**Round electromagnet gripper for robot handling cells**

**Who needs it**
- A firm that rents robot cells to steel fabricators. Crews change often, and the gripper gets knocked, dragged by its cable and left switched on.
- It picks up flat mild-steel plates and puts them down on command.

**Lifting**
- Rated pull 150 kg (1,470 N) on flat plate 12 mm thick or more that covers the whole face, through up to 0.1 mm of paint or scale.
- Payload 50 kg hanging under the face, 10 kg with the face vertical.

**Power and duty**
- 24 V DC within 10%, 15 W nominal, from the cell's cabinet.
- On for up to half of any ten minutes. Being left on must not damage it.
- Insulation to the body: at least 20 megohms at 500 V.

**Fit**
- Bolts to a flat adapter plate with one central M12 bolt, which enters 12 to 17 mm.
- Height 45 mm at most.
- Inside a 125 mm circle about the bolt, cable outlet included, loose cable excluded.
- Mass 2.2 kg at most.
- Cable leaves at the side and reaches a terminal 150 mm away.

**Surroundings**
- Indoors, 5 to 40 °C, with grinding dust, scale, oil and coolant splash.
- The cable withstands a 30 N pull.
- No upkeep. A failed unit is swapped whole.

**Business**
- 3,000 a year.
- Mid-priced: cost matters, but a dropped plate costs the customer more.
- We have a general machine shop, a press and sheet-metal section and an electrical assembly room, with regular suppliers of castings, forgings, plastic and rubber parts, plating and electrical materials.

**Design reasoning**

**What the pull asks of the magnet**

A 50 kg plate weighs 490 N, so the 1,470 N rating leaves a factor of three for robot acceleration and poor contact. With the face vertical only friction holds: at a coefficient of 0.2 that is 294 N, and a third of it carries 10 kg. Oil can bring the coefficient down to about 0.1, which leaves 147 N against a weight of 98 N, a factor of only 1.5.

The hard case is a hot coil on low voltage. At 100 °C the copper has nearly a third more resistance than at 20 °C, and 21.6 V takes another tenth off the current. The magnet must still reach its rating then, through 0.1 mm of paint.

**A closed pot, 100 mm across**

A U-shaped magnet would pull as well, but its coil lies open to scale and knocks and needs a cover. A pot with a centre pole and a ring-shaped rim encloses the coil in steel and suits one central bolt.

The limits bracket the diameter. A pot of 112 mm would fill the 125 mm circle with its cable outlet, but scaling the 1.86 kg of this design by 1.12² gives 2.3 kg, which is too heavy. A pot of 80 mm scales to a 33.6 mm pole with only 774 mm² of steel beside the M12 thread. It needs 1.29 mWb, so 1.67 T, where mild steel is close to saturation. The same copper section would also make it about 48 mm high. I choose 100 mm across and 40 mm high.

**Steel where the flux runs**

The pole is 42 mm across and the rim runs from 88 to 100 mm. After the edge chamfers they touch the work over 1,346 and 1,470 mm². Pull is flux squared × (1/A1 + 1/A2) / 2μ0, so 1,470 N takes 1.61 mWb. That gives:

- 1.27 T in the pole beside the thread (1,272 mm²)
- 0.91 T in the rim (1,772 mm²)
- 1.02 T where the 12 mm back meets the pole (π × 42 × 12 = 1,583 mm²)

S235 mild steel carries all three without saturating.

The pot is one piece turned from bar, with its groove milled. A separate core bolted to a plate would save about 1 kg of swarf, but it adds a joint that can gap, leak or work loose. Both poles are ground in one plane, since every tenth of a millimetre of gap costs pull. Bright zinc plating keeps off rust.

The mounting hole is drilled 24 mm deep, through the back's thickness and on into the solid pole. It has 18 mm of full thread for a bolt that enters 17 mm at most.

**Choosing the wire**

At a fixed voltage the wire's thickness sets the ampere-turns, and the number of turns sets the power. With 0.40 mm copper and a mean turn of 187 mm, 1,480 turns make 277 m and 37.9 ohms. At 24 V that is 0.63 A, 15 W and 940 ampere-turns.

At 100 °C and 21.6 V about 640 remain. A 0.1 mm gap at both poles takes about 180 of these at the rated flux, which leaves 460 for the steel and leakage. I estimate 2,500 N with the coil at 80 °C and at least 2,200 N at 100 °C, still to be tested.

Wire of 0.45 mm would drive 1,190 ampere-turns, but holding 15 W then takes about 1,900 turns. Their bare copper alone fills 302 mm² of a 323 mm² winding space, which no winder achieves. The chosen wire, with enamel, fills 70%. A loose winding at 62% ends at about 77.5 mm diameter, still within the flanges' 78 mm.

**Keeping the coil off the steel**

A bobbin moulded in PBT-GF30 carries the winding and insulates it from the pole. It has a 45 mm barrel, 78 mm flanges and a height of 25 mm. A radial slot in the upper flange brings the start of the wire out over the later layers, so they don't crush it. A 0.2 mm polyester ring, cut on a steel-rule die, covers the groove's floor, also where the flange doesn't reach. At 3,000 a year a simple mould and a die are reasonable tools.

The flanges stop 5 mm short of the rim. That leaves room for a gripper's fingers while the coil is lowered, and no gap narrow enough to nip the 2.6 mm lead.

**Sealing by casting**

A screwed cover ring would need seals and leave air round the coil. Filled epoxy closes the groove, holds the coil against knocks and carries its heat to the pot. It stands 2.5 mm over the bobbin and ends 0.3 mm below the poles, so only steel meets the plate.

It goes in as two pours. The first is drawn into the winding under vacuum and gels. The second, 19 g, is metered on top to set the level. The tape round the winding is 20 mm wide and leaves a strip open at each flange for air to leave and resin to enter.

**A cable that gets pulled**

The adapter plate covers the back, so the cable leaves through the wall. The circle leaves 12.5 mm outside the pot, too little for a plug and socket, so the lead is fixed.

Two cores run in one polyurethane sleeve. Inside, the sleeve turns up the coil's side on a 7.8 mm radius and is taped there. About 16 mm of it lies in resin: π × 2.6 × 16 = 130 mm², which holds 65 N at an assumed bond of 0.5 MPa. The soldered joints, each in heat-shrink tube, see none of that pull.

A chloroprene grommet lines the 6.5 mm hole. It holds the liquid resin in, and later keeps the lead off the steel edges. Both flanges have a 16 mm notch where the lead runs down, which also sets the coil's angle to the hole.

**Putting it together with nothing done blind**

1. Lay the film in the pot.
2. Wind and tape the coil on its bobbin.
3. Slide the grommet well back on the lead, push the lead in through the wall and lift its end out of the empty groove.
4. Hold the coil above the pot, solder and sleeve both joints, and tape them and the lead down.
5. Lower the coil while drawing the lead back, then push the grommet home.
6. Pour, gel, top up and cure. Stick on the label and the hot-surface sign.

Service is one bolt and two wires. Nothing inside can be repaired.

**Heat when someone leaves it on**

The warm coil draws about 12.3 W. Over 0.028 m² of surface at roughly 9 W/m²K the pot rises 50 K, and I estimate 60 K for the coil. In 40 °C air that is 100 °C, against 130 °C for bobbin, tape and resin. At 26.4 V the coil could reach about 110 °C, 5 K too hot for a PVC lead rated for 105 °C. So the lead has cores insulated with cross-linked polyethylene in a sleeve of cross-linked polyurethane, rated for 125 °C, which leaves 15 K. Silicone would bear more heat, but epoxy hardly grips it. The polyurethane's bond in the resin has to be tested.

**Check against the brief**

- Pull 1,470 N, hot, at low voltage and through 0.1 mm: met by estimate, to be tested on plate.
- Payload 50 kg hanging and 10 kg sideways: follow from that pull at a factor of three, but of 1.5 sideways on oily plate. The friction is to be tested, with oil too, and the robot's acceleration worked out against it before release.
- Putting down on command: not shown. The reverse pulse has to be sized and tried on light plate, and the buyer asked whether the cabinet can give it.
- Plate thinner than 12 mm: missed, until pull tests on a hot magnet at 21.6 V give a load limit for each thickness.
- 24 V, 15 W nominal: met, 15.2 W cold.
- Half duty: met by estimate.
- Left on: met by estimate. The sleeve has 25 K in hand at 24 V (125 − 100) and 15 K at 26.4 V (125 − 110).
- Insulation: to be tested on every unit.
- Height: met, 40 mm.
- Circle: met, 113 mm over the grommet.
- Mass: met, about 1.86 kg (steel 1.41, copper 0.31, resin and the rest 0.14).
- M12 bolt, 12 to 17 mm deep: met.
- Cable reach: met, about 210 mm from the wall, of which the last 30 mm or so are the two separate cores.
- Cable pull 30 N: 65 N by calculation, to be tested.
- Dust, oil and splash: coil and joints are cast in; to be tested.
- Swapped whole: met, by one bolt and two wires. No upkeep: not shown, since plates rub the zinc off the poles and steel dust clings there. The gap that rust and dust add has to be found in a trial and set against the 0.1 mm.
- 3,000 a year: the processes suit it. Cost: not costed.

Some hazards stay open. The load drops if current fails, so an emergency stop must halt the arm and leave the magnet powered. Through a mains failure, a battery in the cabinet must feed the magnet for an hour at 21.6 V or more. That takes 0.63 Ah and gives time to bring a fork-lift's forks under the plate. The cell's fence must keep people clear, since a torn cable still drops the plate. The instructions to be packed with each magnet must make both a condition of use. They aren't in the model yet, and the buyer has still to say whether the cells can meet them. Remanence can hold a light plate, so the cabinet has to give a short reverse pulse to release it. Thin sheet carries little flux: about 500 N on 3 mm, by estimate. A third of that carries 17 kg, so the robot's program must limit the load by thickness, from pull tests. Until these are done, it lifts only plate of 12 mm or more. A magnet left on in a hot shop reaches about 90 °C outside, which burns a hand. So the wall carries a yellow hot-surface sign, 21 mm square, beside the label, and the crew must let the magnet cool or wear heat-resistant gloves before they touch it.

The model that follows has no load limits for plate thinner than 12 mm, and this holds up its release for such plate.

design.py (build123d, millimetres) builds the pieces and their assembly, and ends with product, the parts list, where each made piece names the folder of its shop programs. Its other words: bodies: what moves as one, the first standing still; joins: how the copies of a body hold; joints: a tree, each at 0 in the pose drawn; loose: taken away before the rest moves; flexible: thin and springy; cables: drawn only; order: each copy with the way it comes from, and how far; show: about six seconds of the product at work; stands: false if it is held, hung or bolted down; mounted: what a wall, door or bench holds; prop: only held or worked on; part_of: the larger machine; in_place: wound, tied or threaded where it sits; carries: the load of its use; yearly: how many are made in a year; spec: the ratings, loads, sizes and flows of such a product; drives: what moves each axis; tools: tool points with their payload.

FILE: design.py
"""Round holding electromagnet: 24 V DC, 15 W, 150 kg pull.

A winding on a bobbin is potted into the ring groove of a steel pot. The flux runs
through the centre pole, the workpiece, the rim and the back. The pot and the rings
in it share one origin: the middle of the back, z toward the poles, x along the lead hole.
"""
from functools import cache
from math import acos, atan2, cos, degrees, pi, radians, sin, tan

from build123d import *


# Pot
POT_D = 100
POT_H = 40
EDGE_CHAMFER = 0.7
POLE_D = 42
RIM_BORE = 88  # the rim's section is 1.28 times the pole's
BACK_T = 12
GROOVE_CHAMFER = 0.3  # lead-in for the coil
GROOVE_FILLET = 0.4
THREAD_D = 12  # ISO 261 M12 x 1.75; the installer's bolt goes in 12 to 17 deep, with thread locker
THREAD_PITCH = 1.75
THREAD_MOUTH_D = 13
TAP_DRILL_D = 10.2
THREAD_DEPTH = 21  # 18 of full thread and the tap's lead
TAP_DRILL_DEPTH = 24
DRILL_POINT = 140
LEAD_HOLE_D = 6.5
LEAD_HOLE_Z = 17
LEAD_CHAMFER = 0.5  # at both ends of the hole, so that lead and grommet meet no raw edge

# Floor insulator
FILM_T = 0.2
FILM_BORE = 43
FILM_D = 87

# Bobbin
BOBBIN_BORE = 42.4
BARREL_D = 45
FLANGE_D = 78  # 5 from the rim all round: room for a gripper's fingers, and no gap that can nip the lead
FLANGE_T = 1.2  # at the rim, as thick as the barrel
BOBBIN_H = 25
BORE_DRAFT = 0.5
FLANGE_DRAFT = 1  # on the faces toward the winding
BOBBIN_CHAMFER = 0.3  # lead-in onto the pole
BARREL_FILLET = 0.3
START_SLOT_W = 1.5  # lets the start of the wire out over the layers
NOTCH_W = 16  # lets the lead run straight down past the flanges, and clocks the coil to the lead hole
NOTCH_DEPTH = 2.2

# Winding: 277 m of wire, 37.9 ohms, 0.63 A, 940 ampere-turns. The wire fills 70% of the space drawn, as a machine lays it;
# a loose winding of 62% still ends inside the flanges, with its lead over 2 from the rim.
# Left on in free air, the coil warms by about 60 K and the pot by 50 K; wire, bobbin, tapes and resin bear 130 C.
VOLTS = 24
TURNS = 1480
WIRE_D = 0.4  # IEC 60317 grade 1
ENAMEL_D = 0.44  # over the enamel, at most
WINDING_D = 74
WIRE_BEND_R = 0.6
WIRE_END_ANGLE = 18  # to each side of the lead hole
WIRE_LOOP_Z = 18  # each end hangs in a slack loop below its splice
COPPER_RESISTIVITY = 0.0172  # ohm mm2 / m
COPPER_DENSITY = 8.96  # g / cm3
# The rated pull takes 1.61 mWb: 1.27 T in the pole beside the thread, 0.91 T in the rim, 1.02 T in the back.
# Hot and at 21.6 V, the coil still pulls about 2500 N on 12 mm plate across a gap of 0.1; on 3 mm sheet, about 500 N.
PULL = 1470  # N
PAYLOAD = 50  # kg, a third of the rated pull, hanging under the face; 10 kg sideways, where only friction holds

# Tapes and splices
TAPE_T = 0.1  # two turns
WRAP_W = 20  # leaves a strip open along both flanges, where the air leaves the winding and the resin enters
BINDING_W = 8
BINDING_Z = 25  # its lower edge, where the lead's bend has run out
SPLICE_ANGLE = 12  # to each side of the lead hole
SPLICE_Z = 26
SPLICE_L = 4
SPLICE_SLEEVE_D = 1.8
SPLICE_SLEEVE_L = 8

# Lead for 125 C, 210 long from the wall: two cores of 0.3 mm2, thin-walled in cross-linked polyethylene, in one close,
# extruded sleeve of cross-linked polyurethane, which the resin grips.
# Past the grommet the sleeve turns up the coil's side and is taped to it. 16 of its length, with the bend, lie set in the resin:
# 130 mm2, which hold 65 N at a bond of 0.5 MPa, against a cord pull of 30 N.
SLEEVE_D = 2.6
SLEEVE_BEND_R = 3 * SLEEVE_D
SLEEVE_END_Z = 32
CORE_D = 1.1
STRAND_D = 0.7
BARE_L = 30  # of each core beyond the sleeve
TIP_L = 6  # stripped and tinned
TIP_SPREAD = 10  # between the two tips

# Grommet, at its free size: between the lead and the hole its wall is squeezed by a fifth. It lines the hole from end to end.
GROMMET_BORE = 2.4
GROMMET_BELL_D = 4.4  # the bore flares to this round the lead's bend
GROMMET_SEAL_D = 7.2
GROMMET_SEAL_L = 3
GROMMET_NECK_D = 6
GROMMET_BARB_D = 7.2  # springs out inside the wall, and the resin sets behind it
GROMMET_TAPER_L = 1  # lead-in of the barb and of the seal
GROMMET_HEAD_D = 9.5
GROMMET_HEAD_T = 1.5
GROMMET_TAIL_D = 4
GROMMET_TAIL_L = 5

# Potting, in two pours with the pot face up and the poles masked. The first goes in at 60 C under vacuum, soaks the winding,
# is made up to the top of the bobbin as it sinks, and gels. The second is metered onto it up to the recess; both cure at 70 C.
RESIN_RECESS = 0.3  # below the poles, so that only steel meets the work; 0.2 to 0.5 is a span of 2 g
RESIN_DENSITY = 1.6  # g / cm3
BOND_LINE = 0.02  # round the lead and the splices

# Label
LABEL_L = 44
LABEL_W = 21
LABEL_T = 0.1
LABEL_CORNER_R = 0.5
LABEL_Z = 23
LABEL_ANGLE = -148  # from the lead hole
SIGN_L = 21  # hot-surface sign, of the label's width and film
SIGN_ANGLE = -190  # beside the label, 4 clear of it

LEAD_DROOP = 16
LEAD_STRAIGHT = 20
LEAD_ARCH = [(-17.5, 92, 24.5), (-19.5, 111, 20.5), (-24, 126, 16.5), (-30, 137, 12)]
LEAD_RETURN = [(-39, 144, 6.5), (-48, 142, 2.5)]
LEAD_ON_FLOOR = [(-55, 132), (-62, 122.5), (-73, 109), (-82, 94)]

# The load that the magnet takes up and sets down: a cut of flat bar, no part of the magnet
WORK_W = 20
WORK_T = 12
WORK_L = 80
WORK_TRAVEL = 70

# Sizes that follow
POT_R = POT_D / 2
BOBBIN_Z = BACK_T + FILM_T
COIL_Z0 = BOBBIN_Z + FLANGE_T
COIL_Z1 = BOBBIN_Z + BOBBIN_H - FLANGE_T
WRAP_R = WINDING_D / 2 + TAPE_T
WRAP_Z = BOBBIN_Z + (BOBBIN_H - WRAP_W) / 2
SPLICE_R = WRAP_R + SPLICE_SLEEVE_D / 2
SLEEVE_R = WRAP_R + SLEEVE_D / 2
BEND_START = SLEEVE_R + SLEEVE_BEND_R
WALL_T = POT_R - RIM_BORE / 2
SIDES = (1, -1)  # start, finish
WIRE_LENGTH = TURNS * pi * (BARREL_D + WINDING_D) / 2 / 1000  # m
WIRE_AREA = pi * WIRE_D**2 / 4
OHMS = COPPER_RESISTIVITY * WIRE_LENGTH / WIRE_AREA
WATTS = round(VOLTS**2 / OHMS)
GROMMET_SHANK_L = WALL_T + GROMMET_TAPER_L
LABEL_ARC = degrees(LABEL_L / POT_R)
SIGN_ARC = degrees(SIGN_L / POT_R)
LEAD_EXIT = Location((POT_R, 0, LEAD_HOLE_Z), (0, 90, 0))
ON_BASE = (Align.CENTER, Align.CENTER, Align.MIN)


def polar(radius, angle, z=0):
    return Vector(radius * cos(radians(angle)), radius * sin(radians(angle)), z)


SPLICE_CENTRES = [polar(SPLICE_R, side * SPLICE_ANGLE, SPLICE_Z) for side in SIDES]


def circles_at(builder, z, *diameters):
    """The round edges at that height with those diameters."""
    level = builder.edges().filter_by(GeomType.CIRCLE).filter_by_position(Axis.Z, z, z)
    return [e for e in level if any(abs(2 * e.radius - d) < 0.01 for d in diameters)]


def winding_space(outer_d):
    """Half section of the room between the bobbin's flanges, out to a diameter."""
    root, edge = ((FLANGE_D - d) / 2 * tan(radians(FLANGE_DRAFT)) for d in (BARREL_D, outer_d))
    with BuildSketch(Plane.XZ) as section:
        Polygon((BARREL_D / 2, COIL_Z0 + root), (outer_d / 2, COIL_Z0 + edge),
                (outer_d / 2, COIL_Z1 - edge), (BARREL_D / 2, COIL_Z1 - root), align=None)
        fillet(section.vertices().group_by(Axis.X)[0], BARREL_FILLET)
    return section.sketch


def binding_outline(grow):
    """The taut outline round the wrapped coil, both splice sleeves and the lead between them, grown outward."""
    rounds = [(Vector(), WRAP_R + grow), (polar(SPLICE_R, -SPLICE_ANGLE), SPLICE_SLEEVE_D / 2 + grow),
              (polar(SLEEVE_R, 0), SLEEVE_D / 2 + grow), (polar(SPLICE_R, SPLICE_ANGLE), SPLICE_SLEEVE_D / 2 + grow)]
    spans = list(zip(rounds, rounds[1:] + rounds[:1]))
    facing = [degrees(atan2(b.Y - a.Y, b.X - a.X) - acos((ra - rb) / (b - a).length)) for (a, ra), (b, rb) in spans]
    with BuildSketch() as outline:
        with BuildLine():
            for k, ((centre, radius), (next_centre, next_radius)) in enumerate(spans):
                crest = CenterArc(centre, radius, facing[k - 1], (facing[k] - facing[k - 1]) % 360)
                Line(crest @ 1, next_centre + polar(next_radius, facing[k]))
        make_face()
    return outline.sketch


def sleeve_way():
    """The way of the lead's sleeve in the pot: from its end down the coil's side, and out through the wall."""
    with BuildLine() as way:
        FilletPolyline((SLEEVE_R, 0, SLEEVE_END_Z), (SLEEVE_R, 0, LEAD_HOLE_Z), (POT_R, 0, LEAD_HOLE_Z), radius=SLEEVE_BEND_R)
    return way.wire()


def core_way(side):
    """The way of one core: up from its splice, over in a half circle, and down into the sleeve."""
    with BuildLine() as way:
        leg = Line(polar(SPLICE_R, side * SPLICE_ANGLE, SPLICE_Z + SPLICE_L / 2), polar(SPLICE_R, side * SPLICE_ANGLE, SLEEVE_END_Z))
        TangentArc(leg @ 1, (SLEEVE_R, side * CORE_D / 2, SLEEVE_END_Z), tangent=leg % 1)
    return way.wire()


def lead_hole():
    """The room of the lead hole, with a chamfer at each end that runs out past the round wall; z = 0 is the wall's outside."""
    radius, mouth = LEAD_HOLE_D / 2, LEAD_HOLE_D / 2 + 2 * LEAD_CHAMFER
    with BuildPart() as room:
        with BuildSketch(Plane.XZ):
            Polygon((0, LEAD_CHAMFER), (0, -WALL_T - LEAD_CHAMFER), (mouth, -WALL_T - LEAD_CHAMFER), (radius, LEAD_CHAMFER - WALL_T),
                    (radius, -LEAD_CHAMFER), (mouth, LEAD_CHAMFER), align=None)
        revolve(axis=Axis.Z)
    return room.part


def make_pot():
    """Back, rim and centre pole in one piece of low-carbon steel, polished and bright zinc plated."""
    with BuildPart() as pot:
        Cylinder(POT_R, POT_H, align=ON_BASE)
        chamfer(pot.edges().filter_by(GeomType.CIRCLE), EDGE_CHAMFER)
        # Coil groove
        with BuildSketch(Plane.XY.offset(BACK_T)):
            Circle(RIM_BORE / 2)
            Circle(POLE_D / 2, mode=Mode.SUBTRACT)
        extrude(amount=POT_H - BACK_T, mode=Mode.SUBTRACT)
        chamfer(circles_at(pot, POT_H, POLE_D, RIM_BORE), GROOVE_CHAMFER)
        fillet(circles_at(pot, BACK_T, POLE_D, RIM_BORE), GROOVE_FILLET)
        # Blind mounting thread
        with Locations(Rot(180, 0, 0)):
            CounterSinkHole(THREAD_D / 2, THREAD_MOUTH_D / 2, THREAD_DEPTH, counter_sink_angle=90)
            Hole(TAP_DRILL_D / 2, TAP_DRILL_DEPTH)
        with Locations((0, 0, TAP_DRILL_DEPTH)):
            Cone(TAP_DRILL_D / 2, 0, TAP_DRILL_D / 2 / tan(radians(DRILL_POINT / 2)), align=ON_BASE, mode=Mode.SUBTRACT)
        # Lead hole
        with Locations(LEAD_EXIT):
            add(lead_hole(), mode=Mode.SUBTRACT)
    return pot.part


def make_floor_insulator():
    """Polyester film between the groove's floor and the bobbin"""
    with BuildPart() as insulator:
        with BuildSketch(Plane.XY.offset(BACK_T)):
            Circle(FILM_D / 2)
            Circle(FILM_BORE / 2, mode=Mode.SUBTRACT)
        extrude(amount=FILM_T)
    return insulator.part


def make_bobbin():
    """Moulded coil former"""
    mouth_d = BOBBIN_BORE + 2 * BOBBIN_H * tan(radians(BORE_DRAFT))
    with BuildPart() as bobbin:
        with Locations((0, 0, BOBBIN_Z)):
            Cylinder(FLANGE_D / 2, BOBBIN_H, align=ON_BASE)
            Cone(mouth_d / 2, BOBBIN_BORE / 2, BOBBIN_H, align=ON_BASE, mode=Mode.SUBTRACT)
        revolve(winding_space(FLANGE_D), Axis.Z, mode=Mode.SUBTRACT)
        chamfer(circles_at(bobbin, BOBBIN_Z, mouth_d), BOBBIN_CHAMFER)
        # Notch in both flanges
        with Locations((FLANGE_D / 2, 0, BOBBIN_Z)):
            Box(2 * NOTCH_DEPTH, NOTCH_W, BOBBIN_H, align=ON_BASE, mode=Mode.SUBTRACT)
        # Slot for the start of the wire, in the flange under the resin
        with BuildSketch(Plane.XY.offset(BOBBIN_Z + BOBBIN_H)):
            with PolarLocations(BARREL_D / 2 + BARREL_FILLET / 2, 1, WIRE_END_ANGLE):
                Rectangle(FLANGE_D / 2, START_SLOT_W, align=(Align.MIN, Align.CENTER))
        extrude(amount=-2 * FLANGE_T, mode=Mode.SUBTRACT)
    return bobbin.part


def make_winding():
    """The layers of wire, with the two ends that run to the splices"""
    slot_z, edge_z = COIL_Z1 + FLANGE_T / 2, (WRAP_Z + WRAP_W + COIL_Z1) / 2
    first_r, down_r = BARREL_D / 2 + WIRE_D, WRAP_R + WIRE_D
    start = [(first_r, COIL_Z1 - FLANGE_T), (first_r, slot_z), (down_r, slot_z), (down_r, WIRE_LOOP_Z)]
    finish = [(WINDING_D / 2 - WIRE_D, edge_z), (down_r, edge_z), (down_r, WIRE_LOOP_Z)]
    with BuildPart() as winding:
        revolve(winding_space(WINDING_D), Axis.Z)  # single turns are not drawn
        for side, corners in zip(SIDES, (start, finish)):
            down = [polar(r, side * WIRE_END_ANGLE, z) for r, z in corners]
            up = [polar(SPLICE_R, side * SPLICE_ANGLE, z) for z in (WIRE_LOOP_Z, SPLICE_Z)]
            with BuildLine() as tail:
                FilletPolyline(*down, *up, radius=WIRE_BEND_R)
            with BuildSketch(Plane(up[-1])):
                Circle(WIRE_D / 2)
            sweep(path=tail.wire())
    return winding.part


def make_coil_wrap():
    """Tape over the last layer"""
    with BuildPart() as wrap:
        with BuildSketch(Plane.XY.offset(WRAP_Z)):
            Circle(WRAP_R)
            Circle(WINDING_D / 2, mode=Mode.SUBTRACT)
        extrude(amount=WRAP_W)
    return wrap.part


def make_splice():
    """Soldered joint of an end of the winding and a core"""
    with BuildPart() as splice:
        Cylinder(CORE_D / 2, SPLICE_L)  # the core's strands are twisted round the wire inside it
        with Locations((0, 0, -SPLICE_L / 2)):
            Cylinder(WIRE_D / 2, SPLICE_L / 2, align=ON_BASE, mode=Mode.SUBTRACT)
    return splice.part


def make_splice_sleeve():
    """Heat-shrink tube as shrunk onto a splice"""
    with BuildPart() as sleeve:
        Cylinder(SPLICE_SLEEVE_D / 2, SPLICE_SLEEVE_L)
        Hole(CORE_D / 2)
    return sleeve.part


def make_binding_tape():
    """Tape that ties the lead's sleeve and both splices down on the coil"""
    with BuildPart() as tape:
        with BuildSketch(Plane.XY.offset(BINDING_Z)):
            add(binding_outline(TAPE_T))
            add(binding_outline(0), mode=Mode.SUBTRACT)
        extrude(amount=BINDING_W)
    return tape.part


def make_grommet():
    """Rubber bush that seals the lead in the wall; z = 0 is the face that lies on the wall"""
    neck_z, tail_z = -GROMMET_SEAL_L - GROMMET_TAPER_L, GROMMET_HEAD_T + GROMMET_TAIL_L
    steps = [(GROMMET_BELL_D, -GROMMET_SHANK_L), (GROMMET_NECK_D, -GROMMET_SHANK_L), (GROMMET_BARB_D, -WALL_T),
             (GROMMET_NECK_D, -WALL_T), (GROMMET_NECK_D, neck_z), (GROMMET_SEAL_D, -GROMMET_SEAL_L), (GROMMET_SEAL_D, 0),
             (GROMMET_HEAD_D, 0), (GROMMET_HEAD_D, GROMMET_HEAD_T), (GROMMET_SEAL_D, GROMMET_HEAD_T),
             (GROMMET_TAIL_D, tail_z), (GROMMET_BORE, tail_z), (GROMMET_BORE, BEND_START - POT_R)]
    with BuildPart() as grommet:
        with BuildSketch(Plane.XZ):
            with BuildLine():
                outline = Polyline([(d / 2, z) for d, z in steps])
                TangentArc(outline @ 1, outline @ 0, tangent=outline % 1)
            make_face()
        revolve(axis=Axis.Z)
        fillet(circles_at(grommet, GROMMET_HEAD_T, GROMMET_HEAD_D), GROMMET_HEAD_T / 2)
    return grommet.part


@cache
def make_potting():
    """The resin fills what the coil leaves of the groove, and the lead hole up to the seal"""
    with BuildPart() as potting:
        with BuildSketch(Plane.XY.offset(BACK_T)):
            Circle(RIM_BORE / 2)
            Circle(POLE_D / 2, mode=Mode.SUBTRACT)
        extrude(amount=POT_H - BACK_T - RESIN_RECESS)
        fillet(circles_at(potting, BACK_T, POLE_D, RIM_BORE), GROOVE_FILLET)
        with Locations(LEAD_EXIT):
            add(split(lead_hole(), Plane.XY.offset(-GROMMET_SEAL_L), Keep.BOTTOM, mode=Mode.PRIVATE))
            add(make_grommet(), mode=Mode.SUBTRACT)
        # The sleeve lies embedded round its bend and takes any pull; both cores and their splices lie wholly in the resin
        for way, d in ((sleeve_way(), SLEEVE_D), *((core_way(side), CORE_D) for side in SIDES)):
            with BuildSketch(Plane(way @ 0, z_dir=way % 0)):
                Circle(d / 2 + BOND_LINE)
            sweep(path=way, mode=Mode.SUBTRACT)
        with Locations(*SPLICE_CENTRES):
            Cylinder(SPLICE_SLEEVE_D / 2 + BOND_LINE, SPLICE_SLEEVE_L, mode=Mode.SUBTRACT)
        for piece in (make_floor_insulator(), make_bobbin(), make_winding(), make_coil_wrap(), make_binding_tape()):
            add(piece, mode=Mode.SUBTRACT)
    return potting.part


def film_on_wall(arc):
    """Self-adhesive film over that arc, as it lies on the wall."""
    with BuildPart() as film:
        with BuildSketch(Plane.XZ):
            with Locations((POT_R + LABEL_T / 2, 0)):
                Rectangle(LABEL_T, LABEL_W)
        revolve(axis=Axis.Z, revolution_arc=arc)
        fillet(film.edges().filter_by(lambda e: e.length < 2 * LABEL_T), LABEL_CORNER_R)
    return film.part


def make_label():
    """Silver label"""
    return film_on_wall(LABEL_ARC)


def make_warning_sign():
    """Yellow hot-surface sign: left on, the wall reaches about 90 C"""
    return film_on_wall(SIGN_ARC)


def make_workpiece():
    """Steel bar that closes the flux path from the centre pole to the rim"""
    with BuildPart() as workpiece:
        Box(WORK_T, WORK_W, WORK_L, align=ON_BASE)
    return workpiece.part


MAGNET = Plane((0, 0, POT_R), x_dir=(0, cos(radians(LEAD_DROOP)), -sin(radians(LEAD_DROOP))), z_dir=(-1, 0, 0))
SPLICE_PLACES = [MAGNET * Pos(centre) for centre in SPLICE_CENTRES]
LABEL_PLACE = MAGNET * Pos(0, 0, LABEL_Z) * Rot(0, 0, LABEL_ANGLE - LABEL_ARC / 2)
SIGN_PLACE = MAGNET * Pos(0, 0, LABEL_Z) * Rot(0, 0, SIGN_ANGLE - SIGN_ARC / 2)
FACE_CENTRE = list(MAGNET.from_local_coords((0, 0, POT_H)))
FRONT = list(MAGNET.z_dir)


def outward(angle, length=1):
    """A move straight away from the magnet's axis, at that angle from the lead hole."""
    return list(MAGNET.from_local_coords(polar(length, angle)) - MAGNET.origin)


def stations(curve, step):
    """Points and directions along a curve, about a step apart."""
    count = round(curve.length / step)
    return [(curve @ (k / count), curve % (k / count)) for k in range(count + 1)]


def cable(d, finish, way):
    return {"d": d, "finish": finish, "through": [["magnet", list(point), list(heading)] for point, heading in way]}


def lead():
    """The sleeve, its two cores from the splices to the free end, and their tinned tips."""
    straight = MAGNET.from_local_coords((POT_R + LEAD_STRAIGHT, 0, LEAD_HOLE_Z))
    on_floor = [Vector(x, y, SLEEVE_D / 2) for x, y in LEAD_ON_FLOOR]
    ahead = (on_floor[-1] - on_floor[-2]).normalized()
    hanging = Spline(straight, *LEAD_ARCH, *LEAD_RETURN, *on_floor, tangents=(MAGNET.x_dir, ahead))
    sleeve = [*stations(MAGNET * sleeve_way(), SLEEVE_D), *stations(hanging, 3 * SLEEVE_D)]
    cables = [cable(SLEEVE_D, "black plastic", sleeve)]
    for side in SIDES:
        inside = stations(MAGNET * core_way(side), 2 * CORE_D)
        beside = [(point + heading.cross(MAGNET.y_dir).cross(heading).normalized() * side * CORE_D / 2, heading)
                  for point, heading in sleeve[1:]]
        end = on_floor[-1] + ahead * BARE_L + ahead.cross(Vector(0, 0, side * TIP_SPREAD / 2))
        cables.append(cable(CORE_D, "black plastic", [*inside, *beside, (end, ahead)]))
        cables.append(cable(STRAND_D, "tin", [(end, ahead), (end + ahead * TIP_L, ahead)]))
    return cables


def onto_wire_end(name, number, length):
    """The step that lays a piece beside the coil and slides it down onto an end of the winding."""
    return {"put": [f"{name}-{number}"], "path": [list(MAGNET.z_dir * length), outward(SIDES[number - 1] * SPLICE_ANGLE, 10)]}


def resin_grams():
    """Both pours: the resin round the coil, and what soaks in between the turns."""
    between_turns = make_winding().volume / 1000 - WIRE_LENGTH * pi * ENAMEL_D**2 / 4
    top_up = pi * (RIM_BORE**2 - POLE_D**2) / 4 * (POT_H - RESIN_RECESS - BOBBIN_Z - BOBBIN_H) / 1000
    return round((make_potting().volume / 1000 + between_turns - top_up) * RESIN_DENSITY), round(top_up * RESIN_DENSITY)


FIRST_POUR, TOP_UP = resin_grams()


if __name__ == "__main__":
    splice, splice_sleeve = make_splice(), make_splice_sleeve()
    assembly = Compound(children=[
        MAGNET * make_pot(),  # Pot-1
        MAGNET * make_floor_insulator(),  # Floor insulator-1
        MAGNET * make_bobbin(),  # Bobbin-1
        MAGNET * make_winding(),  # Winding-1
        MAGNET * make_coil_wrap(),  # Coil wrap-1
        *[place * splice for place in SPLICE_PLACES],  # Splice
        *[place * splice_sleeve for place in SPLICE_PLACES],  # Splice sleeve
        MAGNET * make_binding_tape(),  # Binding tape-1
        MAGNET * LEAD_EXIT * make_grommet(),  # Grommet-1
        MAGNET * make_potting(),  # Potting-1
        LABEL_PLACE * make_label(),  # Label-1
        SIGN_PLACE * make_warning_sign(),  # Warning sign-1
        Pos(-POT_H - WORK_T / 2, 0, 0) * make_workpiece(),  # Workpiece-1
    ])

product = {
    "name": "Round holding electromagnet, 24 V DC",
    "yearly": 3000,
    "pieces": {
        "Pot": {"folder": "pot", "material": "mild steel S235", "finish": "zinc steel"},
        "Floor insulator": {"folder": "floor_insulator", "material": "PET", "finish": "#e9e6da plastic"},
        "Bobbin": {"folder": "bobbin", "material": "PBT-GF30", "finish": "white plastic"},
        "Grommet": {"folder": "grommet", "material": "rubber CR", "finish": "black rubber"},
        # Only the wire is bought; the maker winds it on a coil winder, the bobbin on an arbor between cheeks
        "Winding": {"bought": f"enamelled copper wire {WIRE_D} mm, class 155, wound in place: {TURNS} turns, {VOLTS} V {WATTS} W",
                    "material": "copper", "finish": "copper", "grams": round(WIRE_LENGTH * WIRE_AREA * COPPER_DENSITY)},
        "Coil wrap": {"bought": f"polyester insulating tape {WRAP_W} x 0.05, class 130", "material": "PET", "finish": "yellow plastic"},
        "Binding tape": {"bought": f"polyester insulating tape {BINDING_W} x 0.05, class 130", "material": "PET", "finish": "yellow plastic"},
        "Splice": {"bought": "solder Sn99Cu1", "material": "tin", "finish": "tin"},
        "Splice sleeve": {"bought": f"heat-shrink tube 1.6/0.8 x {SPLICE_SLEEVE_L}, 135 C", "material": "polyolefin", "finish": "black plastic"},
        # Bought as a liquid; it takes its shape in the pot, and what lies between the turns is weighed but not drawn
        "Potting": {"bought": f"two-part filled epoxy potting resin, class 130: {FIRST_POUR} g under vacuum, {TOP_UP} g to top up",
                    "material": "epoxy", "finish": "black plastic", "grams": FIRST_POUR + TOP_UP},
        "Label": {"bought": f"self-adhesive silver polyester label {LABEL_L} x {LABEL_W}", "material": "PET", "finish": "#d0d2d6 plastic", "flexible": True},
        "Warning sign": {"bought": f"self-adhesive polyester hot-surface sign, ISO 7010 W017, {SIGN_L} x {LABEL_W}", "material": "PET", "finish": "yellow plastic", "flexible": True},
        "Workpiece": {"bought": f"flat bar {WORK_W} x {WORK_T} x {WORK_L}", "material": "mild steel S235", "finish": "blackened steel", "prop": True},
    },
    "bodies": {"magnet": ["Pot-1"], "workpiece": ["Workpiece-1"]},
    "joins": [
        ["Winding-1", "Bobbin-1", "linked"],
        ["Coil wrap-1", "Winding-1", "glue"],
        # Each splice is soldered to a core too, and its sleeve is shrunk onto it
        ["Splice-1", "Winding-1", "solder"],
        ["Splice-2", "Winding-1", "solder"],
        ["Binding tape-1", "Coil wrap-1", "glue"],
        ["Grommet-1", "Pot-1", "press"],
        ["Potting-1", "Grommet-1", "glue"],
        ["Potting-1", "Pot-1", "glue"],
        ["Potting-1", "Bobbin-1", "glue"],
        ["Label-1", "Pot-1", "glue"],
        ["Warning sign-1", "Pot-1", "glue"],
    ],
    "joints": [{"name": "grip", "type": "slide", "on": "magnet", "moves": "workpiece", "at": FACE_CENTRE, "axis": FRONT,
                "range": [0, WORK_TRAVEL], "loose": True}],
    "drives": [],
    "tools": [{"on": "Pot-1", "at": FACE_CENTRE, "payload_kg": PAYLOAD}],
    # One rail: 24 V DC, 0.63 A, from the robot's cabinet, which holds the 1 A slow fuse, the switch, the varistor and a battery for one hour,
    # and gives a short reverse pulse to shed a light load that the steel's remanence would keep.
    # One load, of either polarity: first core, Splice-1, start of the winding, its finish, Splice-2, second core.
    # There is no board, sensor or stop button; the cell's stop halts the arm and leaves this rail on.
    "cables": lead(),
    "order": [
        {"put": ["Pot-1"]},
        {"put": ["Floor insulator-1"], "from": FRONT, "travel": POT_H},
        {"group": "coil", "steps": [
            {"put": ["Bobbin-1"]},
            {"put": ["Winding-1"], "in_place": "wound"},
            {"put": ["Coil wrap-1"], "in_place": "wound"},
            # The wound coil is held above the pot. The lead, with the grommet slid well back on it, is pushed in through the wall
            # from outside and lifted out of the empty groove, so that it is soldered and taped to the coil in the open.
            # The joints are soldered in place, and the sleeves come down along the cores
            *[onto_wire_end("Splice", number, SPLICE_L) for number in (1, 2)],
            *[onto_wire_end("Splice sleeve", number, (SPLICE_SLEEVE_L + SPLICE_L) / 2) for number in (1, 2)],
            {"put": ["Binding tape-1"], "in_place": "wound"},
        ]},
        # One hand lowers the coil by its top flange, the other draws the lead back by as much: it runs down the notch
        # in a gap of about 7, and out over the chamfer. The grommet is then pushed home along it, until its barb springs out.
        {"put": ["@coil"], "from": FRONT, "travel": POT_H},
        {"put": ["Grommet-1"], "from": outward(0), "travel": 10},
        {"put": ["Potting-1"], "in_place": "poured"},  # soaked under vacuum and gelled, then topped up and cured
        {"put": ["Label-1"], "from": outward(LABEL_ANGLE), "travel": 15},
        {"put": ["Warning sign-1"], "from": outward(SIGN_ANGLE), "travel": 15},
        {"put": ["Workpiece-1"], "from": FRONT, "travel": WORK_TRAVEL},
    ],
    "show": [
        {"move": {"grip": WORK_TRAVEL}, "seconds": 2},
        {"move": {"grip": WORK_TRAVEL / 7}, "seconds": 2},
        {"move": {"grip": 0}, "seconds": 0.3},
        {"move": {"grip": 0}, "seconds": 1.7},
    ],
    "carries": [{"on": ["Pot-1"], "newtons": PULL, "way": FRONT}],
    "stands": False,
    "mounted": ["Pot-1"],
    "part_of": "handling robot",
    "spec": {"size": [POT_H, None, POT_D], "grams": 2000, "volts": VOLTS, "watts": WATTS, "mates": [["Pot-1", f"M{THREAD_D}"]]},
}
